Technicians who carry instruments and tools between workshops and customers need a small aluminium flight case. It rides on van shelves among other cases, gets knocked on its corners, and is opened many times a day. It is carried like a suitcase and set down on its edge, or laid flat to be opened. Then the lid has to stay up by itself, so that both hands are free.

The contents must be cushioned on all sides. If the loaded case ends up upside down, the lid must stay tight. Use is indoors and in vehicles. Dust should stay out, but rain need not be kept out. Nothing outside has to mate with the case beyond the shelf it stands on.

This is a middle-priced product. The maker is a case builder with its own small-metalwork shop. At this volume tools for small fittings pay, but a tool as large as the case does not.

| Item | Target or limit |
|---|---|
| Yearly volume | 10,000 cases |
| Outside, over every fitting, handle folded | at most 480 wide x 400 deep x 270 mm high |
| Clear room for contents, lid shut | at least 350 x 280 x 170 mm |
| Mass of contents | up to 10 kg |
| Empty mass | at most 5 kg |
| Pull on the handle | 300 N without lasting bend |
| Room for the hand | 30 mm deep, 75 mm wide |
| Lid | stays open unaided at 90 degrees or more |
| Fastening the lid | bare fingers, at most 20 N each |
| Set down on its edge | no metal fitting touches the ground |

---

**Ten kilos of contents, five of case**

Contents and case together may weigh 15 kg, so I work with 150 N. Three load cases follow. Carrying, with a jerk, puts 300 N on the handle. Raising the front of a case that lies flat takes half the weight, 75 N, and bends the handle back against its stop. Upside down, the contents press on the lid: 100 N shared between front and rear, then between two latches, is 25 N a latch, or about 30 N with the lid's own weight.

A moulded shell would need a tool as large as the case, so I build from flat panels and edge profiles. The panels add up to about 0.58 m². In 1.5 mm aluminium they would weigh 2.4 kg. In 4.2 mm faced plywood they weigh about 1.6 kg and are roughly twice as stiff in bending (7 GPa x 4.2³ against 70 GPa x 1.5³). A 6.5 mm board would add 0.9 kg to a case that I estimate at 4.8 kg, and break the limit. So the board is 4.2 mm.

For the edges, the usual answer is a plain angle riveted through both panels. With about 4 m of edge and a rivet every 60 mm in each leg, that is some 135 rivets. Instead I extrude a profile with two slots, 4.5 mm wide, with 18 mm legs and 1.5 mm walls. It grips each panel over 9 mm and is simply pushed on. Pressed steel corner caps and mid-edge braces then trap the profiles with 40 rivets, and the caps take the knocks. The outside is 430 x 340 x 240 mm over the caps.

The base is deep enough to hold the 170 mm of contents below the joint: 171.8 mm from floor lining to joint. The lid is 55.5 mm high. Half a latch dish reaches 36 mm into it and the top profile takes 19 mm, which leaves 0.5 mm between them.

**The joint**

Rims of extruded aluminium close the panels' cut edges. The base carries a tongue 2 mm high and 3 mm wide; the lid has a groove with 0.4 mm of play on each side. This takes sideways load off latches and hinges, and makes a bent path for dust. The latches interrupt the front, so each half has six lengths. Their ends are notched to run under the dishes and corner braces and are riveted with them, which joins the lengths into a frame. The inner leg is 3 mm thick where it takes rivets and the stays' M3 threads; 1.5 mm would give only three turns of thread.

**Latches that forgive a riveted case**

A rigid hook would have to match a stack of pressed and riveted pieces that I expect to scatter by about 0.6 mm. It would rattle on one case and jam on the next. So I use a butterfly latch whose hook pulls against springs. The user folds out a wing and turns it; a crank pin 3 mm off the axis lifts the hook, and the whole guide tips out by 30 degrees. Two torsion springs of 1.8 mm wire form the guide's pivot, and that pivot floats in slots, 1.6 mm down and 0.8 mm up.

The throw has to pay for that float. Turning 196 degrees lifts the hook 5.9 mm. The released pivot drops 1.6 mm, and the hook overlaps the keeper's lip by 2.6 mm, so 1.7 mm is left. A 2 mm crank would lift 4.0 mm, and the hook would not clear. Shut, the crank rests 8 degrees past dead centre against a stop, so a pull on the lid cannot unwind it.

I estimate the pull at 55 to 80 N a latch, against the 30 N needed under an even load. At 80 N the crank asks 0.24 N m, perhaps 0.4 N m with friction. Fingers about 40 mm apart on the wing then press with 10 N each.

The mechanism is 18 mm deep. Mounted on the panel it would stand out by all of that, so it sits in a pressed dish 10 mm deep. The staked studs on the hub still end 6.8 mm beyond the faces of the corner caps.

**Handle and lid**

The handle is a loop of 6 mm S355 rod with a moulded TPE grip, folded flat by a spring. With 300 N spread over 86 mm of grip and the legs 114 mm apart, the crossbar sees at most 150 N x (57 - 21.5) mm = 5.3 N m, or 250 MPa. A 5 mm rod would reach 430 MPa and bend for good. The rod turns in a channel of the 2 mm steel cover, whose cut ends stop the loop at a right angle. Raising the case puts 75 N x 52 mm on two stops about 5 mm from the axis: 390 N each. Six rivets with 9 mm washers hold the handle to the plywood.

Three bought hinges carry the lid. A stay that goes straight would lock, and a push on the lid would not fold it. Mine have two 138 mm links and stop 15 degrees short of straight, with the lid at 100 degrees. A disc spring in each knee squeezes a nylon washer with about 125 N: 125 N x 0.2 x 4.6 mm on two faces gives 0.23 N m of friction.

On the back, four rubber feet stand 10 mm high, 3.9 mm beyond the hinge knuckles. The two nearer the lid carry most: with the weight at mid-height, 150 N x 88/128 / 2 = 52 N each, against a rating of 9 kg.

**Making and building it**

Panels are routed, which asks for round corners in the latch notches. Profiles and rims are extruded, sawn and anodised, so their slots stay under three times as deep as wide. Caps, dishes and the handle cover are pressed from DC01, and the small latch pieces are stamped; with 10,000 to 80,000 of each a year, their tools pay. They need generous radii and one sheet thickness each. The latch hub, with its grooves and journal, is die-cast zinc. The wing is case-hardened, because its pegs rub on a shim at every use. Foam linings are die-cut, and from the same foam the side walls' second layer, with its cuts for the stays. Hinges, feet, most rivets, washers, screws, the lid's convoluted pad and the plain second layer for front and back, cut to size, are bought.

Latches and handle are built aside. Walls are pushed into the floor's profiles, then uprights and rims go on, then rim braces, caps and edge braces are riveted. Dishes, handle and feet follow while the shell is open, then linings, the second layer of foam and, in its cuts, the stays. The lid, built the same way, is set on with the latches tipped out. The hinges are blind-riveted from outside, and the stays are screwed to the open lid last.

**Check against the brief**

- Volume: 10,000 a year suits these tools; not costed, so a middle price isn't shown yet.
- Outside: met, 430 x 359 x 240 mm over grip and feet, within 480 x 400 x 270 mm.
- Room for contents: met, 374 x 284 mm between the foam on the walls, 190 mm up to the pad's peaks, for the 350 x 280 x 170 mm asked.
- Cushioned on all sides: missed at the cuts for the stays. Elsewhere foam is laid out, only 6 mm of it on the floor; to be tested with 10 kg inside. With the 6 mm linings alone, the stays would stand up to 9 mm inside them as bare steel, and rivet ends 1 mm past the front lining at the latches and 1.8 mm past the back lining at the hinges. The backs of the latch dishes would be bare too, only 0.2 mm behind the foam's face, and so would the rims, 2.7 mm behind it. So the walls of base and lid have a second layer of foam, 15 mm thick, over dishes, rivet ends and rims; 13 mm of it remain over the longest rivet end. It is cut away only where the stays lie and swing; folded, they sit 15 - 9.2 = 5.8 mm behind its face. A loose tool that fits into these cuts, 36 mm high with the lid shut, can still touch the stays, and so may the contents in a hard knock. Each cut still needs a padded flap over it.
- Contents of 10 kg: to be tested in the loaded case.
- Empty mass: 4.8 kg by estimate; to be weighed.
- Handle, 300 N: the rod holds by the sum above. I expect the front wall to bend by under 4 mm with the lid latched; to be tested. At 450 N the crossbar would be just past first yield.
- Hand: met, 38 mm deep and an 86 mm grip, against 30 and 75 mm.
- Lid open: stops at 100 degrees, where it leans past its balance. I expect it to stay put from about 65 degrees up; below that it must be lowered by hand. To be tested.
- Fastening: about 10 N a finger by estimate; to be measured.
- Opened many times a day: fatigue of the latch springs and wear of wing pegs and knees have to be worked out, then tried.
- Set down on its edge: met, by 3.9 mm.
- Upside down: under an even load the springs have enough pull by estimate, 55 N against 30 N; to be tested. Contents lying at the front ask up to 100 / 2 + 5 = 55 N a latch, and near one latch more. For that the springs must be recalculated, and made stronger if they fall short.
- Dust: missed at the latches, where a 1 mm gap between the two halves of each dish opens into the case; to be tested elsewhere. There is no seal. Behind the dishes and the rim ends beside them, the second layer of foam must still be made to fill the room up to the metal, or dust will pass behind the rims to the cuts for the stays. There it must also stand slightly past the joint, so that base and lid press it together and close the gap; how far has to be tried, as it takes some of the latches' pull.

Three more weak spots remain. The latch float covers the likely scatter, but not a worst-case stack of 1.4 mm. This stays open: the slots must reach 0.6 mm further up, which leaves 0.3 mm of throw, or the pieces must be held closer. The rims' thick land departs from even walls. And the 4.2 mm lid is not for standing or kneeling on; the buyer has yet to be asked whether that will do.

In the model that follows, the second layer ends flush with the joint, the gaps at the latches are still open, and the cuts for the stays have no flaps. Next come:

1. Line a trial case, fill its gaps at the latches with foam, put flaps over the cuts for the stays, and knock it about with 10 kg inside.
2. Recalculate the latch springs, then try the case for dust and upside down, and measure the finger force.

Both hold up the release.

design.py (build123d, millimetres) builds the pieces and their assembly, and ends with product, the parts list, where each made piece names the folder of its shop programs. Its other words: bodies: what moves as one, the first standing still; joins: how the copies of a body hold; joints: a tree, each at 0 in the pose drawn; after: joints that move first; holds_by: the pair that keeps a setting, or hand, or load; stops: copies that meet at the end of a range; loops: pins that close a linkage; followers: pushed along until they touch; springs: their two ends; order: each copy with the way it comes from, and how far; show: about six seconds of the product at work; set: formed after fitting; along: threaded on before the wire is fixed; carries: the load of its use; yearly: how many are made in a year; spec: the ratings, loads, sizes and flows of such a product. Part 1 of 2:

FILE: design.py
"""Aluminium-framed flight case with two butterfly latches, a sprung handle and two friction stays."""
from functools import cache
from math import acos, asin, atan2, cos, degrees, hypot, pi, radians, sin, sqrt, tan

from build123d import *


# Shell
WIDTH, DEPTH, HEIGHT, SEAM = 430, 340, 240, 184.5  # over the corner caps; height of the lid joint
HIGH = BASE_HIGH, LID_HIGH = SEAM, HEIGHT - SEAM
T = 1  # sheet of caps, braces, dishes, guides and brackets
BOARD = 4.2  # 4 mm plywood, sold faced on both sides with aluminium foil; the foil's fine embossing is left off
FIT, PLAY, SLACK = 0.1, 0.2, 0.4  # the last is for sawn, routed and extruded pieces
WALL, LEG, SLOT, EDGE_R, DIE_R = 1.5, 18, 4.5, 2, 0.4  # edge profile
FLUTES, FLUTE_R, FLUTE_DEEP = (5.5, 12.5), 4, 0.4
CHANNEL = SLOT + 2 * WALL
FACE, BACK, INSIDE = T + WALL, T + WALL + BOARD, T + CHANNEL  # from the outside to a panel's faces and a profile's inner face
PANEL_EDGE = INSIDE + SLACK
RIM, TONGUE, TONGUE_W, GROOVE, FLANK = 13, 2, 3, 2.3, 80
RIM_INNER, LAND, LAND_W = 17, 1.5, 12
RIM_NOTCH = EDGE_R + PLAY
RIM_WEB = WALL, GROOVE + WALL  # from the joint to the floor of the slot, in base and lid
LINING, LAYER, PAD, PAD_PEAK, PAD_PITCH = 6, 15, 15, 15, 40  # foam; the layer lies on the walls' linings and covers rims, dishes and rivet ends
STAY_CUT = 20  # the layer is cut away for the stays, from its front end to so far behind the case's middle

# Caps and braces
CAP, CAP_R, CAP_RIVET, EAR_ANGLE = 35, 24, 26.5, 40
BRACE, BRACE_W, BRACE_RIVET, JOG_R = 31, 17, 25.5, 1
JOG = T + LEG + (JOG_R + T / 2) * tan(radians(EAR_ANGLE / 2))
RIM_BRACE, RIM_BRACE_H, RIM_BRACE_WAIST, RIM_BRACE_RIVET = 32, 17, 6.5, 10.2
HOLE, WIDE_HOLE, BIG_HOLE, SCREW = 3.1, 3.3, 4.2, 3  # for rivets of 3, for the same with play and blind ones of 3.2, for rivets of 4; thread M3
WASHER_T, BIG_WASHER_T = 0.8, 1  # under every rivet that is set on plywood

# Latch: x across, y up from the lid joint, z out from the panel's face
LATCH_X = 132
DISH_W, DISH_H, DISH_R, DISH_GAP = 77, 72, 15, 1
POCKET_W, POCKET_H, POCKET_R, DISH_DEEP, DRAW_R = 53, 48, 5, 10, 2
FLOOR = T - DISH_DEEP
NOTCH_W, NOTCH_H, NOTCH_R = POCKET_W + 2 * (T + SLACK), POCKET_H + 2 * (T + SLACK), POCKET_R + T + SLACK
NOTCH_CHAMFER = DRAW_R - SLACK  # the panel's notch clears the dish's radius
DISH_HOLES, DISH_RIM_HOLES = [[(-x, y), (x, y)] for x, y in ((23, -31.5), (34, -12))]
FLANGE_HOLES = DISH_HOLES + DISH_RIM_HOLES
FLOOR_HOLES = [(s * 7.5, -16.5) for s in (-1, 1)]
BEND_R = 0.8
HUB_Y, HUB_D, HUB_TOP, HUB_R, JOURNAL = -4, 17, 8.3, 0.6, 12
DRAFT, CORE_D, CORE_X, CORE_DEEP = 2, 3, 3.3, 4.5  # the hub is cored from behind
CRANK, CRANK_D, STUD, PAST_CENTRE = 3, 4, 2.5, 8  # the crank rests past dead centre
CRANK_X, CRANK_Y = -CRANK * sin(radians(PAST_CENTRE)), HUB_Y - CRANK * cos(radians(PAST_CENTRE))
TURN, TILT = 180 + 2 * PAST_CENTRE, 30
CAM_T, SLIDE_T = 1.5, 1.2  # the cam's back lies at z = 0
CAM_R, CAM_SINK, STOP_AT, STOP_D, STOP_SINK = 9.5, 4.3, 9, 4, 3.6
WAVE_HIGH, WAVE_T, WAVE_D, SHIM_T = 0.8, 0.2, 18, 0.5  # a wave washer presses a shim against the wing's square pegs
SLIDE_W, SLIDE_TAIL, SLIDE_Z, HOOK_R, HOOK_TIP = 20, -14.5, -FIT - SLIDE_T, 1.5, 1.5
KEEPER_T, KEEPER_R, KEEPER_W, KEEPER_TOP, KEEPER_FOOT, LIP_W, LIP_ROOT, LIP_TOP = 2, 1.6, 24, 21.5, 10, 13, 7.5, 11.5
HOOK_Y = LIP_TOP - sqrt(HOOK_R**2 - (KEEPER_T / 2)**2)
GUIDE_IN, GUIDE_TOP, GUIDE_END, GUIDE_LIP, LIP_END, RELIEF = SLIDE_W + 1, 8.5, -20, 3, -12, 1.5
GUIDE_FRONT, GUIDE_LIP_Z = CAM_T + T, SLIDE_Z - FIT - PLAY
WING_Z = GUIDE_FRONT + WAVE_HIGH + SHIM_T
SHOULDER = WING_Z + PLAY  # the pegs stand proud of the hub's shoulder
WING_TOP, WING_FOOT, WING_L, WING_R, WING_HOLE, WING_HOLE_AT, WINDOW_R = 25, 45, 24.5, 6.5, 6, (12, -18), 9.5
WING_T = PEG = 2
PIVOT_Y, PIVOT_Z = -17, -2  # the springs' legs are the pivot and float in slots
TAKE_UP, GIVE = 1.6, 0.8  # the shut latch pulls with about 80 N, and its pivot stands so far from the slots' lower and upper ends
SLOT_Y, SLOT_L = PIVOT_Y + (GIVE - TAKE_UP) / 2, TAKE_UP + GIVE - 2 * FIT
WIRE, COIL_D, COIL_X, COIL_TURNS, COIL_PITCH, SPRING_TIP = 1.8, 8.5, 21, 2.5, 2, 7.5
ANCHOR_Y, ANCHOR_Z = PIVOT_Y + COIL_D, PIVOT_Z - COIL_TURNS * COIL_PITCH
BRACKET_IN, BRACKET_Y, BRACKET_TOP, ANCHOR_X = GUIDE_IN + 2 * T + 1, (-21.5, -4.5), 1, 10

# Handle: x across, y up from its axis, z out from the panel's face
HANDLE_Z = 117.5
PLATE_W, PLATE_H, PLATE_R, PLATE_T, COVER_T, FOOT_R = 134, 40, 12, 1.2, 2, 1.6
HANDLE_HOLES = [(-54, 14), (0, 14), (54, 14), (-44, -14), (0, -14), (44, -14)]
HANDLE_BIG_HOLES, RIVET_ROOM = [(-27, 14), (27, 14)], 8  # these rivets join plate and cover; their tails lie in holes of the panel
ROD, LOOP_W, LOOP_H, LOOP_R, ROD_ENDS = 6, 114, 52, 7.5, (6.5, 20.5)
AXIS_Z = PLATE_T + ROD / 2 + FIT
SWELL_R, NECK_R, NECKS_X, NECK_W, NECK_RAMP, APRON_W = 4.3, ROD / 2 + 0.15, (-47, -24, 24, 47), 6, 4, 100
HOOD_END, HOOD_ROOT = 57, 4  # where the hood's domes begin; the radius between their cut edges and the apron
BEAD_X, BEAD_END, BEAD_R = -11, -15, 2.5
GRIP_D, GRIP_L, GRIP_R = 14, 86, 1
LEAN = degrees(atan2(GRIP_D / 2 - AXIS_Z, LOOP_H))
RETURN_WIRE, RETURN_R, RETURN_PITCH, RETURN_BEND = 1, 3.7, 1.1, 1.5
FORK_W, FORK_L, TANG_Z, TANG_END = 2.2, 6.5, 0.45, 2.8
TANG_LEAD = degrees(asin((RETURN_BEND - TANG_Z) / (RETURN_R - RETURN_BEND)))
RETURN_TURNS = 11 - TANG_LEAD / 360

# Hinges and stays
BUTT_HINGE_L = 50  # length along the pin
BUTT_HINGE_W = 30  # width, open flat
BUTT_HINGE_T = 1.1  # leaf thickness
BUTT_HINGE_K = 4.6  # knuckle diameter
BUTT_HINGE_PIN = 2.4  # pin diameter
BUTT_HINGE_N = 5  # knuckles
BUTT_HINGE_HOLE = 3.3  # screw hole
BUTT_HINGE_SINK = 5.5  # countersink diameter, 90 degrees
BUTT_HINGE_HX = [8.8, 8.8]  # each hole of a leaf: from the pin's axis
BUTT_HINGE_HY = [-17, 17]  # each hole of a leaf: along the pin, from the middle
HINGE_X, HINGE_Y, RIM_HOLE = 140, DEPTH / 2 - T + BUTT_HINGE_K / 2, BUTT_HINGE_HX[0]
LID_OPEN, KNEE_SHORT = 100, 15  # the stay stops short of straight, where its knee's friction props the lid and a hand can still fold it
LINK_W, LINK_T, LINK_HOLE, KNEE_WASHER = 13, 1.5, 6.2, 1  # both ends of a stay are screwed to the middle of the side rims
DISC_OD, DISC_ID, DISC_T, DISC_HIGH, DISC_SQUEEZE = 12.5, 6.2, 0.35, 0.8, 0.2  # disc spring DIN 2093 C 12.5, about 125 N
KNEE_HEAD_D, KNEE_HEAD_T, KNEE_TAIL = 9, 1.5, 4
KNEE_SHOULDER = KNEE_WASHER + LINK_T + DISC_HIGH - DISC_SQUEEZE
LINK_L = hypot(HINGE_Y, RIM_HOLE) * sin(radians(LID_OPEN / 2) + atan2(RIM_HOLE, HINGE_Y)) / cos(radians(KNEE_SHORT / 2))
TAB_FROM, TAB_TO, TAB_HIGH = 11, 20, 5
TAB_Y = LINK_W / 2 / cos(radians(KNEE_SHORT)) - TAB_FROM * tan(radians(KNEE_SHORT))
TAB_ROOT = BEND_R - TAB_Y
BUSH_D, BUSH_BORE, BUSH_NECK = 10, 3.1, LINK_T + PLAY
COLLARS = 4.5, 4.5 + LINK_T + KNEE_WASHER

# Feet on the back, where the carried case is set down; they stand higher than the hinges
FEET = [(s * 165, y) for y in (32, 160) for s in (-1, 1)]
RUBBER_FOOT_D = 20  # diameter at the product
RUBBER_FOOT_D2 = 17  # diameter at the floor
RUBBER_FOOT_H = 10  # height
RUBBER_FOOT_HOLE = 4.3  # hole for the screw
RUBBER_FOOT_SINK = 9  # recess for the screw's head
RUBBER_FOOT_SEAT = 2.8  # from the product to the face under the screw's head
RUBBER_FOOT_WASHER = 10.6  # washer's outside diameter

UP, DOWN = (Align.CENTER, Align.CENTER, Align.MIN), (Align.CENTER, Align.CENTER, Align.MAX)
LOW, TOP, CORNER = (Align.CENTER, Align.MIN), (Align.CENTER, Align.MAX), (Align.MIN, Align.MIN)


# ---- Panels and linings: the outer face lies at z = 0, y runs up from the case's floor or down from its top

def cap_holes(span):
    return [(0, BRACE_RIVET), *[(s * (span / 2 - CAP_RIVET), CAP_RIVET) for s in (-1, 1)]]


def brace_holes(span, y=0):
    return [(s * (span / 2 - CAP_RIVET), y - RIM_BRACE_RIVET) for s in (-1, 1)]


def around(centres, y, holes):
    return [(cx + hx, y + hy) for cx in centres for hx, hy in holes]


DECK_HOLES = [*[(sx * (WIDTH / 2 - CAP_RIVET), sy * (DEPTH / 2 - CAP_RIVET)) for sx in (-1, 1) for sy in (-1, 1)],
              *[p for s in (-1, 1) for p in ((s * (WIDTH / 2 - BRACE_RIVET), 0), (0, s * (DEPTH / 2 - BRACE_RIVET)))]]
HINGE_HOLES = [(x, -RIM_HOLE) for x in BUTT_HINGE_HY]
LATCHES_X, HINGES_X = (-LATCH_X, LATCH_X), (-HINGE_X, 0, HINGE_X)


def sheet(wide, y0, y1, thick, joint=0, notches=(), holes=()):
    """A flat sheet; the latches' notches, at the height of the lid joint, are (margin, depth, taper); holes are (diameter, places)."""
    with BuildPart() as part:
        with BuildSketch():
            with Locations((0, y0)):
                Rectangle(wide, y1 - y0, align=LOW)
        extrude(amount=-thick)
        for grow, deep, taper in notches:
            with BuildSketch(), Locations(*[(x, joint) for x in LATCHES_X]):
                RectangleRounded(NOTCH_W + 2 * grow, NOTCH_H + 2 * grow, NOTCH_R + grow)
            extrude(amount=-deep, taper=taper, mode=Mode.SUBTRACT)
        for d, places in holes:
            with Locations(*places):
                Hole(d / 2)
    return part.part


def wall(span, half, holes, notched=False):
    high = HIGH[half]
    holes = [(WIDE_HOLE, cap_holes(span) + brace_holes(span, high)), *holes]
    notches = [(0, BOARD, 0), (NOTCH_CHAMFER, NOTCH_CHAMFER, 45)] if notched else []
    return sheet(span - 2 * PANEL_EDGE, PANEL_EDGE, high - RIM_WEB[half] - FIT, BOARD, high, notches, holes)


def make_deck_panel():
    return sheet(WIDTH - 2 * PANEL_EDGE, PANEL_EDGE - DEPTH / 2, DEPTH / 2 - PANEL_EDGE, BOARD, holes=[(WIDE_HOLE, DECK_HOLES)])


def make_base_front():
    small = around(LATCHES_X, BASE_HIGH, FLANGE_HOLES) + around([0], HANDLE_Z, HANDLE_HOLES)
    return wall(WIDTH, 0, [(WIDE_HOLE, small), (RIVET_ROOM, around([0], HANDLE_Z, HANDLE_BIG_HOLES))], notched=True)


def make_base_back():
    return wall(WIDTH, 0, [(WIDE_HOLE, around(HINGES_X, BASE_HIGH, HINGE_HOLES)), (BIG_HOLE, FEET)])


def make_base_side():
    return wall(DEPTH, 0, [(BIG_HOLE, [(0, BASE_HIGH - RIM_HOLE)])])  # room for the tip of the stay's screw


def make_lid_front():
    return wall(WIDTH, 1, [(WIDE_HOLE, around(LATCHES_X, LID_HIGH, FLANGE_HOLES))], notched=True)


def make_lid_back():
    return wall(WIDTH, 1, [(WIDE_HOLE, around(HINGES_X, LID_HIGH, HINGE_HOLES))])


def make_lid_side():
    return wall(DEPTH, 1, [(BIG_HOLE, [(0, LID_HIGH - RIM_HOLE)])])


def lining(span, half, notched=False):
    wide = WIDTH - 2 * INSIDE if span == WIDTH else DEPTH - 2 * (BACK + LINING)
    return sheet(wide, INSIDE if half else BACK + LINING, HIGH[half] - RIM_INNER - 1, LINING, HIGH[half], [(0, LINING, 0)] if notched else [])


def make_floor_lining():
    return sheet(WIDTH - 2 * INSIDE, INSIDE - DEPTH / 2, DEPTH / 2 - INSIDE, LINING)


def make_base_front_lining():
    return lining(WIDTH, 0, notched=True)


def make_base_back_lining():
    return lining(WIDTH, 0)


def make_base_side_lining():
    return lining(DEPTH, 0)


def make_lid_front_lining():
    return lining(WIDTH, 1, notched=True)


def make_lid_back_lining():
    return lining(WIDTH, 1)


def make_lid_side_lining():
    return lining(DEPTH, 1)


def layer(wide, half):
    """The walls' second layer of foam, up to the joint."""
    return sheet(wide, INSIDE if half else BACK + LINING, HIGH[half], LAYER)


def short_layer(half):
    """Cut away where the stay lies and swings. Both sides take the same piece, one of them turned over."""
    wide = DEPTH - 2 * (BACK + LINING)
    with BuildPart() as part:
        add(layer(wide, half))
        with Locations((-wide / 2, HIGH[half], 0)):
            Box(wide + 2 * STAY_CUT, 2 * (RIM_INNER + 1), 3 * LAYER, mode=Mode.SUBTRACT)
    return part.part


def make_base_long_layer():
    return layer(WIDTH - 2 * (BACK + LINING + LAYER), 0)


def make_base_short_layer():
    return short_layer(0)


def make_lid_long_layer():
    return layer(WIDTH - 2 * (BACK + LINING + LAYER), 1)


def make_lid_short_layer():
    return short_layer(1)


def make_lid_pad():
    """Convoluted foam, sold cut to size."""
    wide, deep = WIDTH - 2 * (BACK + LINING + LAYER), DEPTH - 2 * (BACK + LINING + LAYER)
    with BuildPart() as peak:
        Cone(PAD_PITCH / 3, PAD_PITCH / 8, PAD_PEAK, align=UP)
        fillet(peak.edges().group_by(Axis.Z)[-1], PAD_PITCH / 7)
    with BuildPart() as pad:
        Box(wide, deep, PAD, align=UP)
        for less in (0, 1):
            with Locations((0, 0, PAD)), GridLocations(PAD_PITCH, PAD_PITCH, round(wide / PAD_PITCH) - less, round(deep / PAD_PITCH) - less):
                add(peak.part)
    return pad.part


# ---- Extrusions, along x

@cache
def edge_section():
    with BuildSketch() as section:
        Rectangle(LEG, LEG, align=CORNER)
        fillet(section.vertices().sort_by_distance((0, 0))[0], EDGE_R)
        with Locations((WALL, WALL)):
            Rectangle(LEG, LEG, align=CORNER, mode=Mode.SUBTRACT)
        with Locations((CHANNEL - WALL, WALL)):
            Rectangle(WALL, LEG - WALL - 1, align=CORNER)
        with Locations((WALL, CHANNEL - WALL)):
            Rectangle(LEG - WALL - 1, WALL, align=CORNER)
        fillet([v for v in section.vertices() if min(v.X, v.Y) > 0.01 or max(v.X, v.Y) == LEG], DIE_R)
        with Locations(*[p for at in FLUTES for p in ((at, FLUTE_DEEP - FLUTE_R), (FLUTE_DEEP - FLUTE_R, at))]):
            Circle(FLUTE_R, mode=Mode.SUBTRACT)
    return section.sketch


@cache
def rim_section(half):
    """The base's rim has the tongue, the lid's the groove; x is the height above the joint."""
    with BuildSketch() as section:
        Rectangle(RIM, CHANNEL, align=(Align.MAX, Align.CENTER))
        with Locations((-RIM_WEB[half], 0)):
            Rectangle(RIM, SLOT, align=(Align.MAX, Align.CENTER), mode=Mode.SUBTRACT)
        with Locations((-RIM_INNER, -SLOT / 2)):
            Rectangle(LAND_W, WALL + LAND, align=(Align.MIN, Align.MAX))
        if half:
            Trapezoid(TONGUE_W + 2 * SLACK, GROOVE, FLANK, align=LOW, rotation=90, mode=Mode.SUBTRACT)
        else:
            Trapezoid(TONGUE_W, TONGUE, FLANK, align=LOW, rotation=-90)
        fillet(section.vertices(), DIE_R)
    return section.sketch


def extrusion(section, length):
    with BuildPart() as bar:
        with BuildSketch(Plane.YZ):
            add(section)
        extrude(amount=length / 2, both=True)
    return bar.part


def upright_length(half):
    return HIGH[half] - T - EDGE_R - T - LEG - SLACK


def make_long_edge():
    return extrusion(edge_section(), WIDTH - 2 * (T + EDGE_R) - SLACK)


def make_short_edge():
    return extrusion(edge_section(), DEPTH - 2 * (T + LEG) - SLACK)


def make_base_upright():
    return extrusion(edge_section(), upright_length(0))


def make_lid_upright():
    return extrusion(edge_section(), upright_length(1))


def brace_end(span, side):
    """A rim's end, along its wall: its tip, the shoulder of its notch, and its rivet."""
    return side * (span / 2 - T - LEG - SLACK), side * (span / 2 - RIM_BRACE - T - PLAY), brace_holes(span)[side > 0]


def dish_end(latch, side):
    return latch + side * (POCKET_W / 2 + 2 * T), latch + side * (DISH_W / 2 + SLACK), around([latch], 0, DISH_RIM_HOLES)[side > 0]


FRONT_ENDS = dish_end(-LATCH_X, 1), dish_end(LATCH_X, -1)
STUB_ENDS = (brace_end(WIDTH, -1), dish_end(-LATCH_X, -1)), (dish_end(LATCH_X, 1), brace_end(WIDTH, 1))
BACK_ENDS, SIDE_ENDS = [(brace_end(span, -1), brace_end(span, 1)) for span in (WIDTH, DEPTH)]
BACK_RIM_HOLES = around(HINGES_X, 0, HINGE_HOLES)


def rim(half, ends, holes=()):
    """Its ends run under the braces and dishes and are riveted with them, so that the rims make a frame."""
    tips, shoulders, rivets = zip(*ends)
    with BuildPart() as part:
        with BuildSketch(Plane.YZ.offset(tips[0])):
            add(rim_section(half))
        extrude(amount=tips[1] - tips[0])
        for tip, shoulder in zip(tips, shoulders):
            with Locations((tip, 0, CHANNEL / 2)):
                Box(2 * abs(tip - shoulder), 2 * RIM_INNER, 2 * RIM_NOTCH, mode=Mode.SUBTRACT)
        with Locations(*rivets, *holes):
            Hole(WIDE_HOLE / 2)
    return part.part


def side_rim(half):
    with BuildPart() as part:
        add(rim(half, SIDE_ENDS))
        with Locations((0, -RIM_HOLE)):
            Cylinder(SCREW / 2, CHANNEL, align=DOWN, mode=Mode.SUBTRACT)  # tapped for the stay, inner leg only
    return part.part


def make_base_front_rim():
    return rim(0, FRONT_ENDS)


def make_base_left_stub_rim():
    return rim(0, STUB_ENDS[0])


def make_base_right_stub_rim():
    return rim(0, STUB_ENDS[1])


def make_base_back_rim():
    return rim(0, BACK_ENDS, BACK_RIM_HOLES)


def make_base_side_rim():
    return side_rim(0)


def make_lid_front_rim():
    return rim(1, FRONT_ENDS)


def make_lid_left_stub_rim():
    return rim(1, STUB_ENDS[1])


def make_lid_right_stub_rim():
    return rim(1, STUB_ENDS[0])


def make_lid_back_rim():
    return rim(1, BACK_ENDS, BACK_RIM_HOLES)


def make_lid_side_rim():
    return side_rim(1)


# ---- Caps and braces: the outer corner lies at the origin

SIDES = Plane.YZ, Plane.ZX, Plane.XY  # the three faces of a corner, looking inward
CAP_EARS = [(side, T + LEG, T + LEG) for side in SIDES]
RIM_BRACE_EARS = [(Plane.YZ, T + LEG, T + EDGE_R + PLAY), (Plane.ZX, T + EDGE_R + PLAY, T + LEG)]
CAP_HOLES = [side * Pos(CAP_RIVET, CAP_RIVET) for side in SIDES]
RIM_BRACE_HOLES = [Plane.YZ * Pos(CAP_RIVET, RIM_BRACE_RIVET), Plane.ZX * Pos(RIM_BRACE_RIVET, CAP_RIVET)]

def ear_recess(x, y, under, size):
    """The step by which an ear sinks from the profiles to the panel, beyond x and y."""
    r = WALL / 2 / (1 - cos(radians(EAR_ANGLE)))
    with BuildPart() as recess:
        for plane, start, mode in ((Plane.XZ, x, Mode.ADD), (Plane.YZ, y, Mode.INTERSECT)):
            with BuildSketch(plane):
                with BuildLine():
                    first = JernArc((start, under), (1, 0), r + T / 2 - under, EAR_ANGLE)
                    second = JernArc(first @ 1, first % 1, r - T / 2 + under, -EAR_ANGLE)
                    Polyline(second @ 1, (size, under + WALL), (size, -1), (start, -1), first @ 0)
                make_face()
            extrude(amount=2 * size, both=True, mode=mode)
    return recess.part


def corner_form(ears, under, size=CAP + 10):
    """What lies inside a pressed corner, from a surface that is so far under its outer face."""
    with BuildPart() as form:
        with Locations((under, under, under)):
            Box(size - under, size - under, size - under, align=Align.MIN)
        fillet(form.edges().sort_by_distance((0, 0, 0))[:3], EDGE_R + T - under)
        add([side * ear_recess(x, y, under, size + 1) for side, x, y in ears], mode=Mode.SUBTRACT)
    return form.part


def pressed_corner(ears, outlines, holes):
    """It is drawn and trimmed along the corner's diagonal; outlines are those on its three outer faces."""
    with BuildPart() as corner:
        for side, outline in zip(SIDES, outlines):
            with BuildSketch(side):
                add(outline)
            extrude(amount=INSIDE, dir=(1, 1, 1))
        add(corner_form(ears, 0), mode=Mode.INTERSECT)
        add(corner_form(ears, T), mode=Mode.SUBTRACT)
        with Locations(*holes):
            Hole(HOLE / 2)
    return corner.part


@cache
def cap_outlines():
    with BuildSketch() as face:
        with BuildLine():
            edge = Polyline((LEG, CAP), (0, CAP), (0, 0), (CAP, 0), (CAP, LEG))
            RadiusArc(edge @ 1, edge @ 0, -CAP_R)
        make_face()
    return [face.sketch] * 3

@cache
def rim_brace_outlines():
    """Two legs that widen to an ear, and a lip that covers the upright's end and runs on as a narrow edge beside the rim's tongue."""
    with BuildSketch() as leg:
        with BuildLine():
            ear_end, ear_top = RIM_BRACE - WALL, RIM_BRACE_H - WALL
            edge = Polyline((T + EDGE_R, RIM_BRACE_WAIST), (0, RIM_BRACE_WAIST), (0, 0), (RIM_BRACE - T / 2, 0), (ear_end, 2 * EDGE_R),
                            (ear_end, ear_top), (T + LEG, ear_top), (T + LEG, RIM - WALL))
            RadiusArc(edge @ 1, edge @ 0, 2 * RIM_BRACE)
        make_face()
        fillet(leg.vertices().group_by(Axis.Y)[-1], 2.5)
    with BuildSketch() as lip:
        for long, wide in ((RIM_BRACE - T / 2, EDGE_R), (LEG, CHANNEL)):
            Rectangle(long, wide, align=CORNER)
            Rectangle(wide, long, align=CORNER)
    return [leg.sketch, mirror(leg.sketch, Plane((0, 0, 0), z_dir=(1, -1, 0))), lip.sketch]


def make_corner_cap():
    return pressed_corner(CAP_EARS, cap_outlines(), CAP_HOLES)


def make_rim_brace():
    return pressed_corner(RIM_BRACE_EARS, rim_brace_outlines(), RIM_BRACE_HOLES)


def make_edge_brace():
    run = WALL / tan(radians(EAR_ANGLE))
    leg = [(JOG, T / 2), (JOG + run, T / 2 + WALL), (BRACE, T / 2 + WALL)]
    with BuildPart() as brace:
        with BuildSketch(Plane.YZ):
            with BuildLine():
                jogs = [JOG_R + T / 2] * 2
                FilletPolyline(*leg[::-1], (T / 2, T / 2), *[p[::-1] for p in leg], radius=[*jogs, EDGE_R + T / 2, *jogs])
            trace(line_width=T)
        extrude(amount=BRACE_W / 2, both=True)
        for plane in (Plane.XY, Plane.XZ):
            with BuildSketch(plane):
                SlotOverall(2 * BRACE, BRACE_W, rotation=90)
                with Locations((0, BRACE_RIVET)):
                    Circle(HOLE / 2, mode=Mode.SUBTRACT)
            extrude(amount=BRACE, both=True, mode=Mode.INTERSECT)
    return brace.part


# ---- Latch

def dish_form(above):
    """What lies behind the dish, up to a surface that stands above its back by so much."""
    grow = T - above
    with BuildPart() as form:
        with Locations((0, 0, above)):
            Box(2 * DISH_W, 2 * DISH_H, 2 * DISH_DEEP + above, align=DOWN)
        with BuildSketch(Plane.XY.offset(above)):
            RectangleRounded(POCKET_W + 2 * grow, POCKET_H + 2 * grow, POCKET_R + grow)
        extrude(amount=-DISH_DEEP, mode=Mode.SUBTRACT)
        level = form.faces().filter_by(Plane.XY).sort_by(Axis.Z)
        fillet(level[1].edges(), DRAW_R + grow)
        fillet(level[-1].inner_wires()[0].edges(), DRAW_R + above)
    return form.part


def make_latch_dish():
    """One half; the lid takes the same piece upside down."""
    with BuildPart() as dish:
        with BuildSketch():
            RectangleRounded(DISH_W, DISH_H, DISH_R)
            split(bisect_by=Plane.XZ.offset(DISH_GAP / 2))
        extrude(amount=2 * DISH_DEEP, both=True)
        add(dish_form(T), mode=Mode.INTERSECT)
        add(dish_form(0), mode=Mode.SUBTRACT)
        with Locations(*FLANGE_HOLES):
            Hole(HOLE / 2)
        with Locations(*FLOOR_HOLES):
            Hole(WIDE_HOLE / 2)
    return dish.part


def hairpin(start, turn, end, z, inner, thick, side):
    """The section of a strip that runs along x at height z and is folded back, upward or downward."""
    rise = side * (2 * inner + thick)
    with BuildSketch() as section:
        with BuildLine():
            leg = Line((start, z), (turn, z))
            fold = TangentArc(leg @ 1, (turn, z + rise), tangent=leg % 1)
            Line(fold @ 1, (end, z + rise))
        trace(line_width=thick)
    return section.sketch


def make_keeper():
    with BuildPart() as keeper:
        add(extrusion(hairpin(KEEPER_TOP, LIP_ROOT, LIP_TOP, FLOOR + KEEPER_T / 2, KEEPER_R, KEEPER_T, 1), LIP_W))
        with BuildSketch(Plane.XY.offset(FLOOR)):
            with Locations((0, KEEPER_TOP)):
                RectangleRounded(KEEPER_W, KEEPER_FOOT, 2, align=TOP)
        extrude(amount=KEEPER_T)
        with Locations(*[(x, -y) for x, y in FLOOR_HOLES]):
            Hole(HOLE / 2)
    return keeper.part


def make_hook_slide():
    with BuildPart() as slide:
        add(extrusion(hairpin(SLIDE_TAIL, HOOK_Y, HOOK_Y - HOOK_TIP, SLIDE_Z + SLIDE_T / 2, HOOK_R, SLIDE_T, -1), SLIDE_W))
        fillet(slide.edges().filter_by(Axis.Z).group_by(Axis.Y)[0], 2)
        with BuildSketch():
            with Locations((0, CRANK_Y)):
                SlotCenterToCenter(2 * (CRANK + PLAY), CRANK_D + 2 * FIT)
        extrude(amount=SLIDE_Z, mode=Mode.SUBTRACT)
    return slide.part


def folded(points, thick, y0, y1):
    """A strip from y0 to y1, bent along the given middle line in x and z."""
    with BuildPart() as strip:
        with BuildSketch(Plane.XZ.offset(-y1)):
            with BuildLine():
                FilletPolyline(*points, radius=BEND_R + thick / 2)
            trace(line_width=thick)
        extrude(amount=y1 - y0)
    return strip.part


@cache
def guide_side():
    """The guide's side, in y and z. Its ear rolls on the bracket and lies flat on it at both ends of the tilt."""
    rear, root = FLOOR + T + FIT / 2, GUIDE_LIP_Z + BEND_R
    with BuildSketch() as side:
        with BuildLine():
            roll = JernArc((PIVOT_Y, rear), (-1, 0), PIVOT_Z - rear, -TILT)
            heel = roll @ 1 + 2 * (roll % 1)
            Polyline(roll @ 1, heel, (GUIDE_END, 0), (GUIDE_END, GUIDE_FRONT), (GUIDE_TOP, GUIDE_FRONT), (GUIDE_TOP, root), (LIP_END, root),
                     (LIP_END, root + T / 2), (LIP_END - RELIEF, root + T / 2), (LIP_END - RELIEF, rear), roll @ 0)
        make_face()
        fillet([side.vertices().sort_by_distance(p)[0] for p in (heel, (LIP_END - RELIEF, rear))], T / 2)
        with Locations((PIVOT_Y, PIVOT_Z)):
            Circle(WIRE / 2 + FIT, mode=Mode.SUBTRACT)
    return side.sketch


def make_guide():
    x, front, lip = (GUIDE_IN + T) / 2, GUIDE_FRONT - T / 2, GUIDE_LIP_Z - T / 2
    tip = GUIDE_IN / 2 - GUIDE_LIP
    with BuildPart() as guide:
        add(folded([(-x, FLOOR), (-x, front), (x, front), (x, FLOOR)], T, -POCKET_H / 2, GUIDE_TOP))
        add(extrusion(guide_side(), POCKET_W), mode=Mode.INTERSECT)
        for s in (-1, 1):
            add(folded([(s * x, 0), (s * x, lip), (s * tip, lip)], T, LIP_END, GUIDE_TOP))
        with Locations((0, HUB_Y)):
            Hole(JOURNAL / 2 + FIT / 2)
        with Locations((0, HUB_Y - STOP_AT, GUIDE_FRONT)):
            CounterSinkHole((STUD + FIT) / 2, STOP_SINK / 2, counter_sink_angle=90)
    return guide.part


def make_pivot_bracket():
    x, z = (BRACKET_IN + T) / 2, FLOOR + T / 2
    with BuildPart() as bracket:
        add(folded([(-x, BRACKET_TOP), (-x, z), (x, z), (x, BRACKET_TOP)], T, *BRACKET_Y))
        fillet(bracket.edges().filter_by(Axis.X).group_by(Axis.Z)[-1], 2)
        with BuildSketch(Plane.YZ):
            with Locations((SLOT_Y, PIVOT_Z)):
                SlotCenterToCenter(SLOT_L, WIRE + 2 * FIT)
        extrude(amount=POCKET_W, both=True, mode=Mode.SUBTRACT)
        with BuildSketch(Plane.YZ.offset(ANCHOR_X), Plane.YZ.offset(-ANCHOR_X - 4 * T)):  # windows through the bends, for the springs' other legs
            with Locations((ANCHOR_Y, ANCHOR_Z - 2 * T)):
                SlotCenterToCenter(4 * T, WIRE + 2 * FIT, rotation=90)
        extrude(amount=4 * T, mode=Mode.SUBTRACT)
        with Locations(*FLOOR_HOLES):
            Hole(WIDE_HOLE / 2)
    return bracket.part


def coil(point, turns, heading_in, heading_out):
    """The middle line of a coil; point gives it for each number of turns."""
    count = round(16 * turns)
    return Spline(*[point(turns * k / count) for k in range(count + 1)], tangents=(heading_in, heading_out), tangent_scalars=(1, 1))


def wire(path, d):
    with BuildPart() as part:
        with BuildSketch(Plane(path @ 0, z_dir=path % 0)):
            Circle(d / 2)
        sweep(path=path, is_frenet=True)
    return part.part


def latch_spring(side):
    """One leg is hooked in the bracket, the other carries the guide and draws it down."""
    def point(n):
        return side * (COIL_X + COIL_D / 2 * sin(2 * pi * n)), PIVOT_Y + COIL_D / 2 * (1 - cos(2 * pi * n)), PIVOT_Z - n * COIL_PITCH
    with BuildLine() as path:
        Line((side * FIT, PIVOT_Y, PIVOT_Z), point(0))
        coil(point, COIL_TURNS, (side, 0, 0), (-side, 0, 0))
        Line(point(COIL_TURNS), (side * SPRING_TIP, ANCHOR_Y, ANCHOR_Z))
    return wire(path.wire(), WIRE)


def make_left_spring():
    return latch_spring(-1)


def make_right_spring():
    return latch_spring(1)


STUDS = [(CRANK_X, CRANK_Y - HUB_Y), (-CRANK_X, HUB_Y - CRANK_Y)]  # crank pin and rivet, from the hub's axis


def make_cam():
    with BuildPart() as cam:
        with BuildSketch():
            Circle(CAM_R)
            short = degrees(FIT / STOP_AT)
            SlotArc(Edge.make_circle(STOP_AT, start_angle=270 - TURN + short, end_angle=270 - short), STOP_D + 2 * FIT, mode=Mode.SUBTRACT)
        extrude(amount=CAM_T)
        with Locations(STUDS[0]):
            Hole((STUD + FIT) / 2)
        with Locations(Pos(STUDS[1]) * Rot(180, 0, 0)):
            CounterSinkHole((STUD + FIT) / 2, CAM_SINK / 2, counter_sink_angle=90)
    return cam.part


PEG_R = hypot(PEG, WING_T) / 2 + FIT / 2


def hub_head():
    with BuildPart() as head:
        with Locations((0, 0, SHOULDER)):
            Cone(HUB_D / 2, HUB_D / 2 - (HUB_TOP - SHOULDER) * tan(radians(DRAFT)), HUB_TOP - SHOULDER, align=UP)
        fillet(head.edges().group_by(Axis.Z)[-1], HUB_R)
    return head.part


def make_hub():
    """The wing's pegs turn in two grooves under its head."""
    with BuildPart() as hub:
        add(hub_head())
        with BuildSketch(Plane.YZ.offset(JOURNAL / 2), Plane.YZ.offset(-HUB_D)):
            with Locations((0, WING_Z - WING_T / 2)):
                SlotCenterToCenter(2 * WING_T, 2 * PEG_R, rotation=90)
        extrude(amount=HUB_D - JOURNAL / 2, mode=Mode.SUBTRACT)
        with BuildSketch(Plane.XY.offset(SHOULDER)):
            Circle((JOURNAL - FIT) / 2)
        extrude(amount=CAM_T - SHOULDER, taper=DRAFT / 2)
        with BuildSketch(Plane.XY.offset(CAM_T)), Locations((-CORE_X, 0), (CORE_X, 0)):
            Circle(CORE_D / 2)
        extrude(amount=CORE_DEEP, taper=2 * DRAFT, mode=Mode.SUBTRACT)
        fillet(hub.edges().filter_by_position(Axis.Z, CAM_T + CORE_DEEP, CAM_T + CORE_DEEP).filter_by(lambda edge: edge.is_closed), HUB_R)
        with BuildSketch(Plane.XY.offset(HUB_TOP)), Locations(*STUDS):
            Circle((STUD + FIT / 2) / 2)
        extrude(amount=CAM_T - HUB_TOP, taper=-DRAFT / 2, mode=Mode.SUBTRACT)
    return hub.part


def make_wing():
    with BuildPart() as wing:
        with BuildSketch() as outline:
            Polygon((-WING_FOOT / 2, -WING_L), (WING_FOOT / 2, -WING_L), (WING_TOP / 2, PEG / 2), (-WING_TOP / 2, PEG / 2), align=None)
            fillet(outline.vertices().group_by(Axis.Y)[0], WING_R)
            fillet(outline.vertices().group_by(Axis.Y)[-1], 2)
            Circle(WINDOW_R, mode=Mode.SUBTRACT)
            Rectangle(2 * WINDOW_R, PEG)
            Rectangle(JOURNAL + 4 * FIT, 2 * PEG, mode=Mode.SUBTRACT)
            with Locations(*[(s * WING_HOLE_AT[0], WING_HOLE_AT[1]) for s in (-1, 1)]):
                Circle(WING_HOLE / 2, mode=Mode.SUBTRACT)
        extrude(amount=WING_T)
    return wing.part


def staked_stud(head, top=HUB_TOP):
    """A stud with the given outline of its head, and a tail that is spun over at the height top."""
    r = head[-1][0]
    with BuildPart() as stud:
        with BuildSketch(Plane.XZ):
            with BuildLine():
                shank = Polyline((0, top + 1), *head, (r, top), (1.6 * r, top))
                TangentArc(shank @ 0, shank @ 1, tangent=(1, 0))
            make_face()
        revolve(axis=Axis.Z)
    return stud.part


CRANK_HEAD = [(0, SLIDE_Z), (CRANK_D / 2 - 0.2, SLIDE_Z), (CRANK_D / 2, SLIDE_Z + 0.2), (CRANK_D / 2, 0), (STUD / 2, 0)]
SUNK_HEAD = [(0, 0), (CAM_SINK / 2, 0), (STUD / 2, (CAM_SINK - STUD) / 2)]


def make_crank_pin():
    return staked_stud(CRANK_HEAD)


def make_hub_rivet():
    return staked_stud(SUNK_HEAD)


STOP_HEAD = [(0, FIT), (STOP_D / 2, FIT), (STOP_D / 2, CAM_T), (STUD / 2, CAM_T)]


def make_stop_pin():
    """Its tail is riveted flush with the guide's face."""
    with BuildPart() as pin:
        with BuildSketch(Plane.XZ):
            Polygon(*STOP_HEAD, (STUD / 2, GUIDE_FRONT - (STOP_SINK - STUD) / 2), (STOP_SINK / 2, GUIDE_FRONT), (0, GUIDE_FRONT), align=None)
        revolve(axis=Axis.Z)
    return pin.part


def make_wave_washer():
    rise = (WAVE_HIGH - WAVE_T) / 2
    rings = [Edge.make_spline([(r * cos(k * pi / 18), r * sin(k * pi / 18), rise + rise * cos(k * pi / 6)) for k in range(36)], periodic=True)
             for r in (JOURNAL / 2 + FIT, WAVE_D / 2)]
    with BuildPart() as washer:
        extrude(Face.make_surface_from_curves(*rings), amount=WAVE_T, dir=(0, 0, 1))
    return washer.part


# ---- Handle

def make_handle_plate():
    with BuildPart() as plate:
        with BuildSketch():
            RectangleRounded(PLATE_W, PLATE_H, PLATE_R)
            with Locations((BEAD_X + RETURN_TURNS * RETURN_PITCH / 2, 0)):
                RectangleRounded(round(RETURN_TURNS * RETURN_PITCH) + 4, 2 * SWELL_R, 1, mode=Mode.SUBTRACT)  # room for the spring
            for d, places in ((HOLE, HANDLE_HOLES), (BIG_HOLE, HANDLE_BIG_HOLES)):
                with Locations(*places):
                    Circle(d / 2, mode=Mode.SUBTRACT)
        extrude(amount=PLATE_T)
    return plate.part


def cover_form(above):
    """What lies behind the cover, up to a surface that stands above its back by so much: a channel with domed ends, whose necks are the rod's bearings, and a bead."""
    neck = [(-NECK_W / 2 - NECK_RAMP, SWELL_R), (-NECK_W / 2, NECK_R), (NECK_W / 2, NECK_R), (NECK_W / 2 + NECK_RAMP, SWELL_R)]
    stations = [(-HOOD_END, SWELL_R), *[(at + x, r) for at in NECKS_X for x, r in neck], (HOOD_END, SWELL_R)]
    top, foot = PLATE_T + above, FOOT_R + COVER_T - above
    with BuildPart() as form:
        for x, r in stations:
            turn = acos((top + foot - AXIS_Z) / (r + above + foot))
            with BuildSketch(Plane.YZ.offset(x)):
                with BuildLine():
                    left, right = [JernArc((s * (r + above + foot) * sin(turn), top), (-s, 0), foot, -s * degrees(turn)) for s in (-1, 1)]
                    ThreePointArc(left @ 1, (0, AXIS_Z + r + above), right @ 1)
                    Polyline(right @ 0, (PLATE_H, top), (PLATE_H, -10), (-PLATE_H, -10), (-PLATE_H, top), left @ 0)
                make_face()
        loft(ruled=True)
        for end in form.faces().filter_by(Plane.YZ):
            x = end.center().X
            revolve(end.split(Plane.XZ, Keep.TOP if x > 0 else Keep.BOTTOM), Axis((x, 0, 0), (0, 0, 1)), 180)
        with BuildSketch(Plane.XY.offset(PLATE_T + RETURN_WIRE + FIT - BEAD_R)):
            with Locations((BEAD_X, BEAD_END / 2)):
                SlotCenterToCenter(-BEAD_END, 2 * (BEAD_R + above), rotation=90)
            split(bisect_by=Plane.YZ.offset(BEAD_X))
        revolve(axis=Axis((BEAD_X, 0, PLATE_T + RETURN_WIRE + FIT - BEAD_R), (0, 1, 0)))
    return form.part


def make_handle_cover():
    """The hood's domed ends run down to the flange, and stop the loop at a right angle."""
    with BuildPart() as cover:
        with BuildSketch() as outline:
            RectangleRounded(PLATE_W, PLATE_H, PLATE_R)
            with Locations((0, ROD / 2)):
                Rectangle(PLATE_W, PLATE_H, align=TOP, mode=Mode.SUBTRACT)
            RectangleRounded(APRON_W, PLATE_H, 3)
            ends, roots = outline.vertices().filter_by(lambda corner: abs(corner.Y - ROD / 2) < FIT).group_by(lambda corner: round(-abs(corner.X)))
            fillet(ends, 1)
            fillet(roots, HOOD_ROOT)
            for d, places in ((HOLE, HANDLE_HOLES), (BIG_HOLE, HANDLE_BIG_HOLES)):
                with Locations(*places):
                    Circle(d / 2, mode=Mode.SUBTRACT)
        extrude(amount=PLATE_H)
        add(cover_form(COVER_T), mode=Mode.INTERSECT)
        add(cover_form(0), mode=Mode.SUBTRACT)
    return cover.part


def make_handle_loop():
    x = LOOP_W / 2
    with BuildLine() as path:
        FilletPolyline((ROD_ENDS[0], 0), (-x, 0), (-x, -LOOP_H), (x, -LOOP_H), (x, 0), (ROD_ENDS[1], 0), radius=LOOP_R)
    with BuildPart() as loop:
        add(wire(path.wire(), ROD))
        with Locations((ROD_ENDS[0], 0)):
            Box(2 * FORK_L, 2 * ROD, FORK_W, mode=Mode.SUBTRACT)
    return loop.part


def make_grip():
    """Moulded onto the loop."""
    with BuildPart() as grip:
        with BuildSketch():
            with Locations((0, ROD / 2)):
                Trapezoid(GRIP_L, (GRIP_D - ROD) / 2, 90 - 2 * DRAFT, align=LOW)
            fillet(vertices().group_by(Axis.Y)[-1], GRIP_R)
        revolve(axis=Axis.X)
    return grip.part


RETURN_TAIL = BEAD_X, BEAD_END, PLATE_T + RETURN_WIRE / 2
RETURN_TIP = BEAD_X + RETURN_TURNS * RETURN_PITCH, TANG_END, AXIS_Z + TANG_Z
TANG = TANG_END + (RETURN_R - RETURN_BEND) * cos(radians(TANG_LEAD))


def make_handle_spring():
    """Its tail lies under the cover's bead, its tang in the rod's slot."""
    def point(n):
        return BEAD_X + n * RETURN_PITCH, -RETURN_R * cos(2 * pi * n), AXIS_Z + RETURN_R * sin(2 * pi * n)
    with BuildLine() as path:
        FilletPolyline(RETURN_TAIL, (BEAD_X, -RETURN_R, RETURN_TAIL[2]), point(0), radius=RETURN_BEND)
        turns = coil(point, RETURN_TURNS, (0, 0, 1), Vector(0, 0, 1).rotate(Axis.X, TANG_LEAD))
        bend = TangentArc(turns @ 1, Vector(RETURN_TIP) - (0, TANG, 0), tangent=turns % 1)
        Line(bend @ 1, RETURN_TIP)
    return wire(path.wire(), RETURN_WIRE)


# ---- Stays, hinges and feet

def link_outline(nose):
    with BuildSketch() as outline:
        SlotCenterPoint((LINK_L / 2, 0), (LINK_L, 0), LINK_W)
        if nose:
            with Locations((LINK_L, TAB_ROOT + LINK_T / 2)):
                Rectangle(TAB_TO, LINK_W / 2 - TAB_ROOT - LINK_T / 2, align=CORNER)
            with Locations((LINK_L + TAB_FROM, TAB_ROOT)):
                Rectangle(TAB_TO - TAB_FROM, LINK_T, align=CORNER)
            fillet(outline.vertices().sort_by_distance((LINK_L + TAB_TO, LINK_W))[0], 3)
        Circle(LINK_HOLE / 2, mode=Mode.SUBTRACT)
        with Locations((LINK_L, 0)):
            Circle((KNEE_TAIL + FIT if nose else LINK_HOLE) / 2, mode=Mode.SUBTRACT)
    return outline.sketch


def make_upper_link():
    with BuildPart() as link:
        extrude(link_outline(nose=False), LINK_T)
    return link.part

def make_lower_link():
    """The tab on its nose stops the upper link."""
    y, z = -TAB_Y - LINK_T / 2, LINK_T / 2
    with BuildPart() as link:
        add(folded([(0, z), (y, z), (y, TAB_HIGH)], LINK_T, -LINK_L - TAB_TO, -LINK_L - TAB_FROM), rotation=(0, 0, 90))
        extrude(link_outline(nose=True), LINK_T)
    return link.part


KNEE_HEAD = [(0, -KNEE_SHOULDER - KNEE_HEAD_T), (KNEE_HEAD_D / 2, -KNEE_SHOULDER - KNEE_HEAD_T), (KNEE_HEAD_D / 2, -KNEE_SHOULDER),
             (LINK_HOLE / 2 - FIT, -KNEE_SHOULDER), (LINK_HOLE / 2 - FIT, 0), (KNEE_TAIL / 2, 0)]


def make_knee_rivet():
    """Riveted tight in the lower link; the length of its shoulder sets the disc spring."""
    return staked_stud(KNEE_HEAD, LINK_T)


def make_knee_spring():
    """Unloaded; the rivet's head squeezes it, and it presses the upper link on the nylon washer."""
    with BuildPart() as disc:
        with BuildSketch(Plane.XZ):
            Polygon((DISC_OD / 2, 0), (DISC_OD / 2, DISC_T), (DISC_ID / 2, DISC_HIGH), (DISC_ID / 2, DISC_HIGH - DISC_T), align=None)
        revolve(axis=Axis.Z)
    return disc.part

def bush(collar):
    with BuildPart() as part:
        Cylinder(BUSH_D / 2, collar, align=UP)
        Cylinder(LINK_HOLE / 2 - FIT, collar + BUSH_NECK, align=UP)
        Hole(BUSH_BORE / 2)
    return part.part


def make_short_bush():
    return bush(COLLARS[0])


def make_long_bush():
    return bush(COLLARS[1])


def butt_hinge_helper(side, knuckles):
    pitch = BUTT_HINGE_L / BUTT_HINGE_N
    leaf_w = BUTT_HINGE_W / 2 - BUTT_HINGE_K / 2 - 0.2
    with BuildPart() as leaf:
        with Locations((side * (BUTT_HINGE_W - leaf_w) / 2, 0, BUTT_HINGE_T / 2)):
            Box(leaf_w, BUTT_HINGE_L, BUTT_HINGE_T)
        fillet(leaf.edges().filter_by(Axis.Z).group_by(Axis.X)[-1 if side > 0 else 0], BUTT_HINGE_T / 2)
        for k in knuckles:
            y = -BUTT_HINGE_L / 2 + (k + 0.5) * pitch
            wide = pitch - 0.15 * (0 < k < BUTT_HINGE_N - 1)  # play between the knuckles
            with Locations((side * (BUTT_HINGE_K / 4 + 0.1), y, BUTT_HINGE_T / 2)):
                Box(BUTT_HINGE_K / 2 + 0.2, wide, BUTT_HINGE_T)
            with Locations(Location((0, y, BUTT_HINGE_K / 2), (90, 0, 0))):
                Cylinder(BUTT_HINGE_K / 2, wide)
        with Locations(*[(side * x, y, BUTT_HINGE_T) for x, y in zip(BUTT_HINGE_HX, BUTT_HINGE_HY)]):
            CounterSinkHole(BUTT_HINGE_HOLE / 2, BUTT_HINGE_SINK / 2, counter_sink_angle=90)
    return leaf.part


def make_butt_hinge_fixed_leaf():
    with BuildPart() as leaf:
        add(butt_hinge_helper(-1, range(0, BUTT_HINGE_N, 2)))
        with Locations(Location((0, -BUTT_HINGE_L / 2, BUTT_HINGE_K / 2), (90, 0, 0)), Location((0, BUTT_HINGE_L / 2, BUTT_HINGE_K / 2), (90, 0, 0))):
            Cylinder(BUTT_HINGE_PIN / 2 + 0.12, 0.8, mode=Mode.SUBTRACT)
        with Locations(Location((0, 0, BUTT_HINGE_K / 2), (90, 0, 0))):
            Cylinder(BUTT_HINGE_PIN / 2, BUTT_HINGE_L)  # the pin, pressed tight in this leaf
    return leaf.part


def make_butt_hinge_moving_leaf():
    with BuildPart() as leaf:
        add(butt_hinge_helper(1, range(1, BUTT_HINGE_N, 2)))
        with Locations(Location((0, 0, BUTT_HINGE_K / 2), (90, 0, 0))):
            Cylinder(BUTT_HINGE_PIN / 2 + 0.03, BUTT_HINGE_L, mode=Mode.SUBTRACT)
    return leaf.part


def make_rubber_foot_foot():
    with BuildPart() as foot:
        with Locations((0, 0, -RUBBER_FOOT_H / 2)):
            Cone(RUBBER_FOOT_D2 / 2, RUBBER_FOOT_D / 2, RUBBER_FOOT_H)
        fillet(foot.edges().group_by(Axis.Z)[0], 0.08 * RUBBER_FOOT_H + 0.3)
        with Locations((0, 0, -RUBBER_FOOT_H / 2)):
            Cylinder(RUBBER_FOOT_HOLE / 2, RUBBER_FOOT_H, mode=Mode.SUBTRACT)
        with Locations((0, 0, -(RUBBER_FOOT_H + RUBBER_FOOT_SEAT) / 2)):
            Cylinder(RUBBER_FOOT_SINK / 2, RUBBER_FOOT_H - RUBBER_FOOT_SEAT, mode=Mode.SUBTRACT)
        with Locations((0, 0, 0.5 - RUBBER_FOOT_SEAT)):
            Cylinder(RUBBER_FOOT_WASHER / 2, 1, mode=Mode.SUBTRACT)  # the washer, moulded in
    return foot.part


def make_rubber_foot_washer():
    with BuildPart() as washer:
        with Locations((0, 0, 0.5 - RUBBER_FOOT_SEAT)):
            Cylinder(RUBBER_FOOT_WASHER / 2, 1)
            Cylinder(RUBBER_FOOT_HOLE / 2, 1, mode=Mode.SUBTRACT)
    return washer.part


# ---- Fasteners, as set: the head bears at z = 0

HANDLE_FACE, RIM_BACK = PLATE_T + COVER_T, SLOT + WALL + LAND
RIVETS = {"Corner rivet": (3, 8, T + BOARD + WASHER_T), "Dish rivet": (3, 8, T + BOARD + WASHER_T), "Keeper rivet": (3, 5, KEEPER_T + T),  # shank, length, grip
          "Brace rivet": (3, 10, T + RIM_BACK), "Rim rivet": (3, 10, T + RIM_BACK), "Handle rivet": (3, 10, HANDLE_FACE + BOARD + WASHER_T),
          "Foot rivet": (4, 10, RUBBER_FOOT_SEAT + BOARD + BIG_WASHER_T)}


def make_rivet(name):
    """Semi-tubular, with an oval head and a rolled end."""
    d, _, grip = RIVETS[name]
    head, crown = 0.75 * d + 0.5, 0.3 * d
    with BuildPart() as rivet:
        with BuildSketch(Plane.XZ):
            with BuildLine():
                dome = TangentArc((0, crown), (head, crown / 4), tangent=(1, 0))
                shank = Polyline(dome @ 1, (head, 0), (d / 2, 0), (d / 2, -grip), (0.75 * d, -grip))
                roll = ThreePointArc(shank @ 1, (0.55 * d, -grip - 0.2 * d), (0.35 * d, -grip))
                Polyline(roll @ 1, (0, 0.2 * d - grip), dome @ 0)
            make_face()
        revolve(axis=Axis.Z)
    return rivet.part


def make_solid_rivet():
    with BuildPart() as rivet:
        with BuildSketch(Plane.XZ):
            with BuildLine():
                shank = Polyline((3.5, 0), (2, 0), (2, -HANDLE_FACE), (3.5, -HANDLE_FACE))
                axis = Line((0, 2.4), (0, -HANDLE_FACE - 2.4))
                for end in (0, 1):
                    TangentArc(axis @ end, shank @ end, tangent=(1, 0))
            make_face()
        revolve(axis=Axis.Z)
    return rivet.part


def make_blind_rivet(grip):
    back = -grip
    with BuildPart() as rivet:
        with BuildSketch(Plane.XZ):
            Polygon((0, 0.4), (0, back - 4.5), (1.4, back - 4.5), (2.3, back - 1.3), (1.6, back), (1.6, 0), (3.35, 0), (3.35, 0.45), (2.1, 1.1), (1, 1.3), (1, 0.4),
                    align=None)
        revolve(axis=Axis.Z)
    return rivet.part


@cache
def make_washer(bore, outside, thick):
    with BuildPart() as washer:
        Cylinder(outside / 2, thick, align=UP)
        Hole(bore / 2)
    return washer.part


def make_screw(length):
    with BuildPart() as screw:
        Cylinder(2.8, 2.4, align=UP)
        fillet(screw.edges().group_by(Axis.Z)[-1], 1)
        Cylinder(SCREW / 2, length, align=DOWN)
        chamfer(screw.edges().group_by(Axis.Z)[0], 0.35)
    return screw.part


# ---- Places. A piece that both halves have is listed for the base first, a piece of the latches or stays for the left first.

HALVES = Location(), Pos(0, 0, HEIGHT) * Rot(0, 180, 0)  # the lid is built like the base, upside down
SPANS = WIDTH, DEPTH, WIDTH, DEPTH  # front, side, back, side
EDGES = [[half * Rot(0, 0, 90 * k) * Pos(0, -SPANS[k - 1] / 2, 0) for k in range(4)] for half in HALVES]
CORNERS = [[edge * Pos(-span / 2, 0, 0) for edge, span in zip(edges, SPANS)] for edges in EDGES]
WALLS = [[edge * Pos(0, FACE, 0) * Rot(90, 0, 0) for edge in edges] for edges in EDGES]
JOINTS = [[at * Pos(0, high, 0) for at in walls] for walls, high in zip(WALLS, HIGH)]
DECKS = [half * Pos(0, 0, FACE) * Rot(180, 0, 0) for half in HALVES]
DISHES = [joints[0] * Pos(s * x, 0, 0) for joints, s in zip(JOINTS, (1, -1)) for x in LATCHES_X]
LEAVES = [[joints[2] * Pos(s * x, 0, WALL) for x in HINGES_X] for joints, s in zip(JOINTS, (-1, 1))]
LATCHES, HANDLE = DISHES[:2], WALLS[0][0] * Pos(0, HANDLE_Z, 0)
HUBS, LOOP = [at * Pos(0, HUB_Y, 0) for at in LATCHES], HANDLE * Pos(0, 0, AXIS_Z) * Rot(-LEAN, 0, 0)
RIM_X, FOLD = WIDTH / 2 - INSIDE - LAND, degrees(atan2(RIM_HOLE, sqrt(LINK_L**2 - RIM_HOLE**2)))
STAYS = [Plane((x, 0, SEAM), (0, -1, 0), (-1, 0, 0)).location for x in (COLLARS[1] + LINK_T - RIM_X, RIM_X - COLLARS[0])]
LOWER_LINKS = [at * Pos(0, -RIM_HOLE, 0) * Rot(0, 0, FOLD) for at in STAYS]
BUSHES = [[Plane((s * RIM_X, 0, SEAM + s * up * RIM_HOLE), z_dir=(-s, 0, 0)).location for s in (-1, 1)] for up in (-1, 1)]
FLIP = Rot(180, 0, 0)


def spread(frames, points, z=0):
    return [at * Pos(x, y, z) for at in frames for x, y in points]
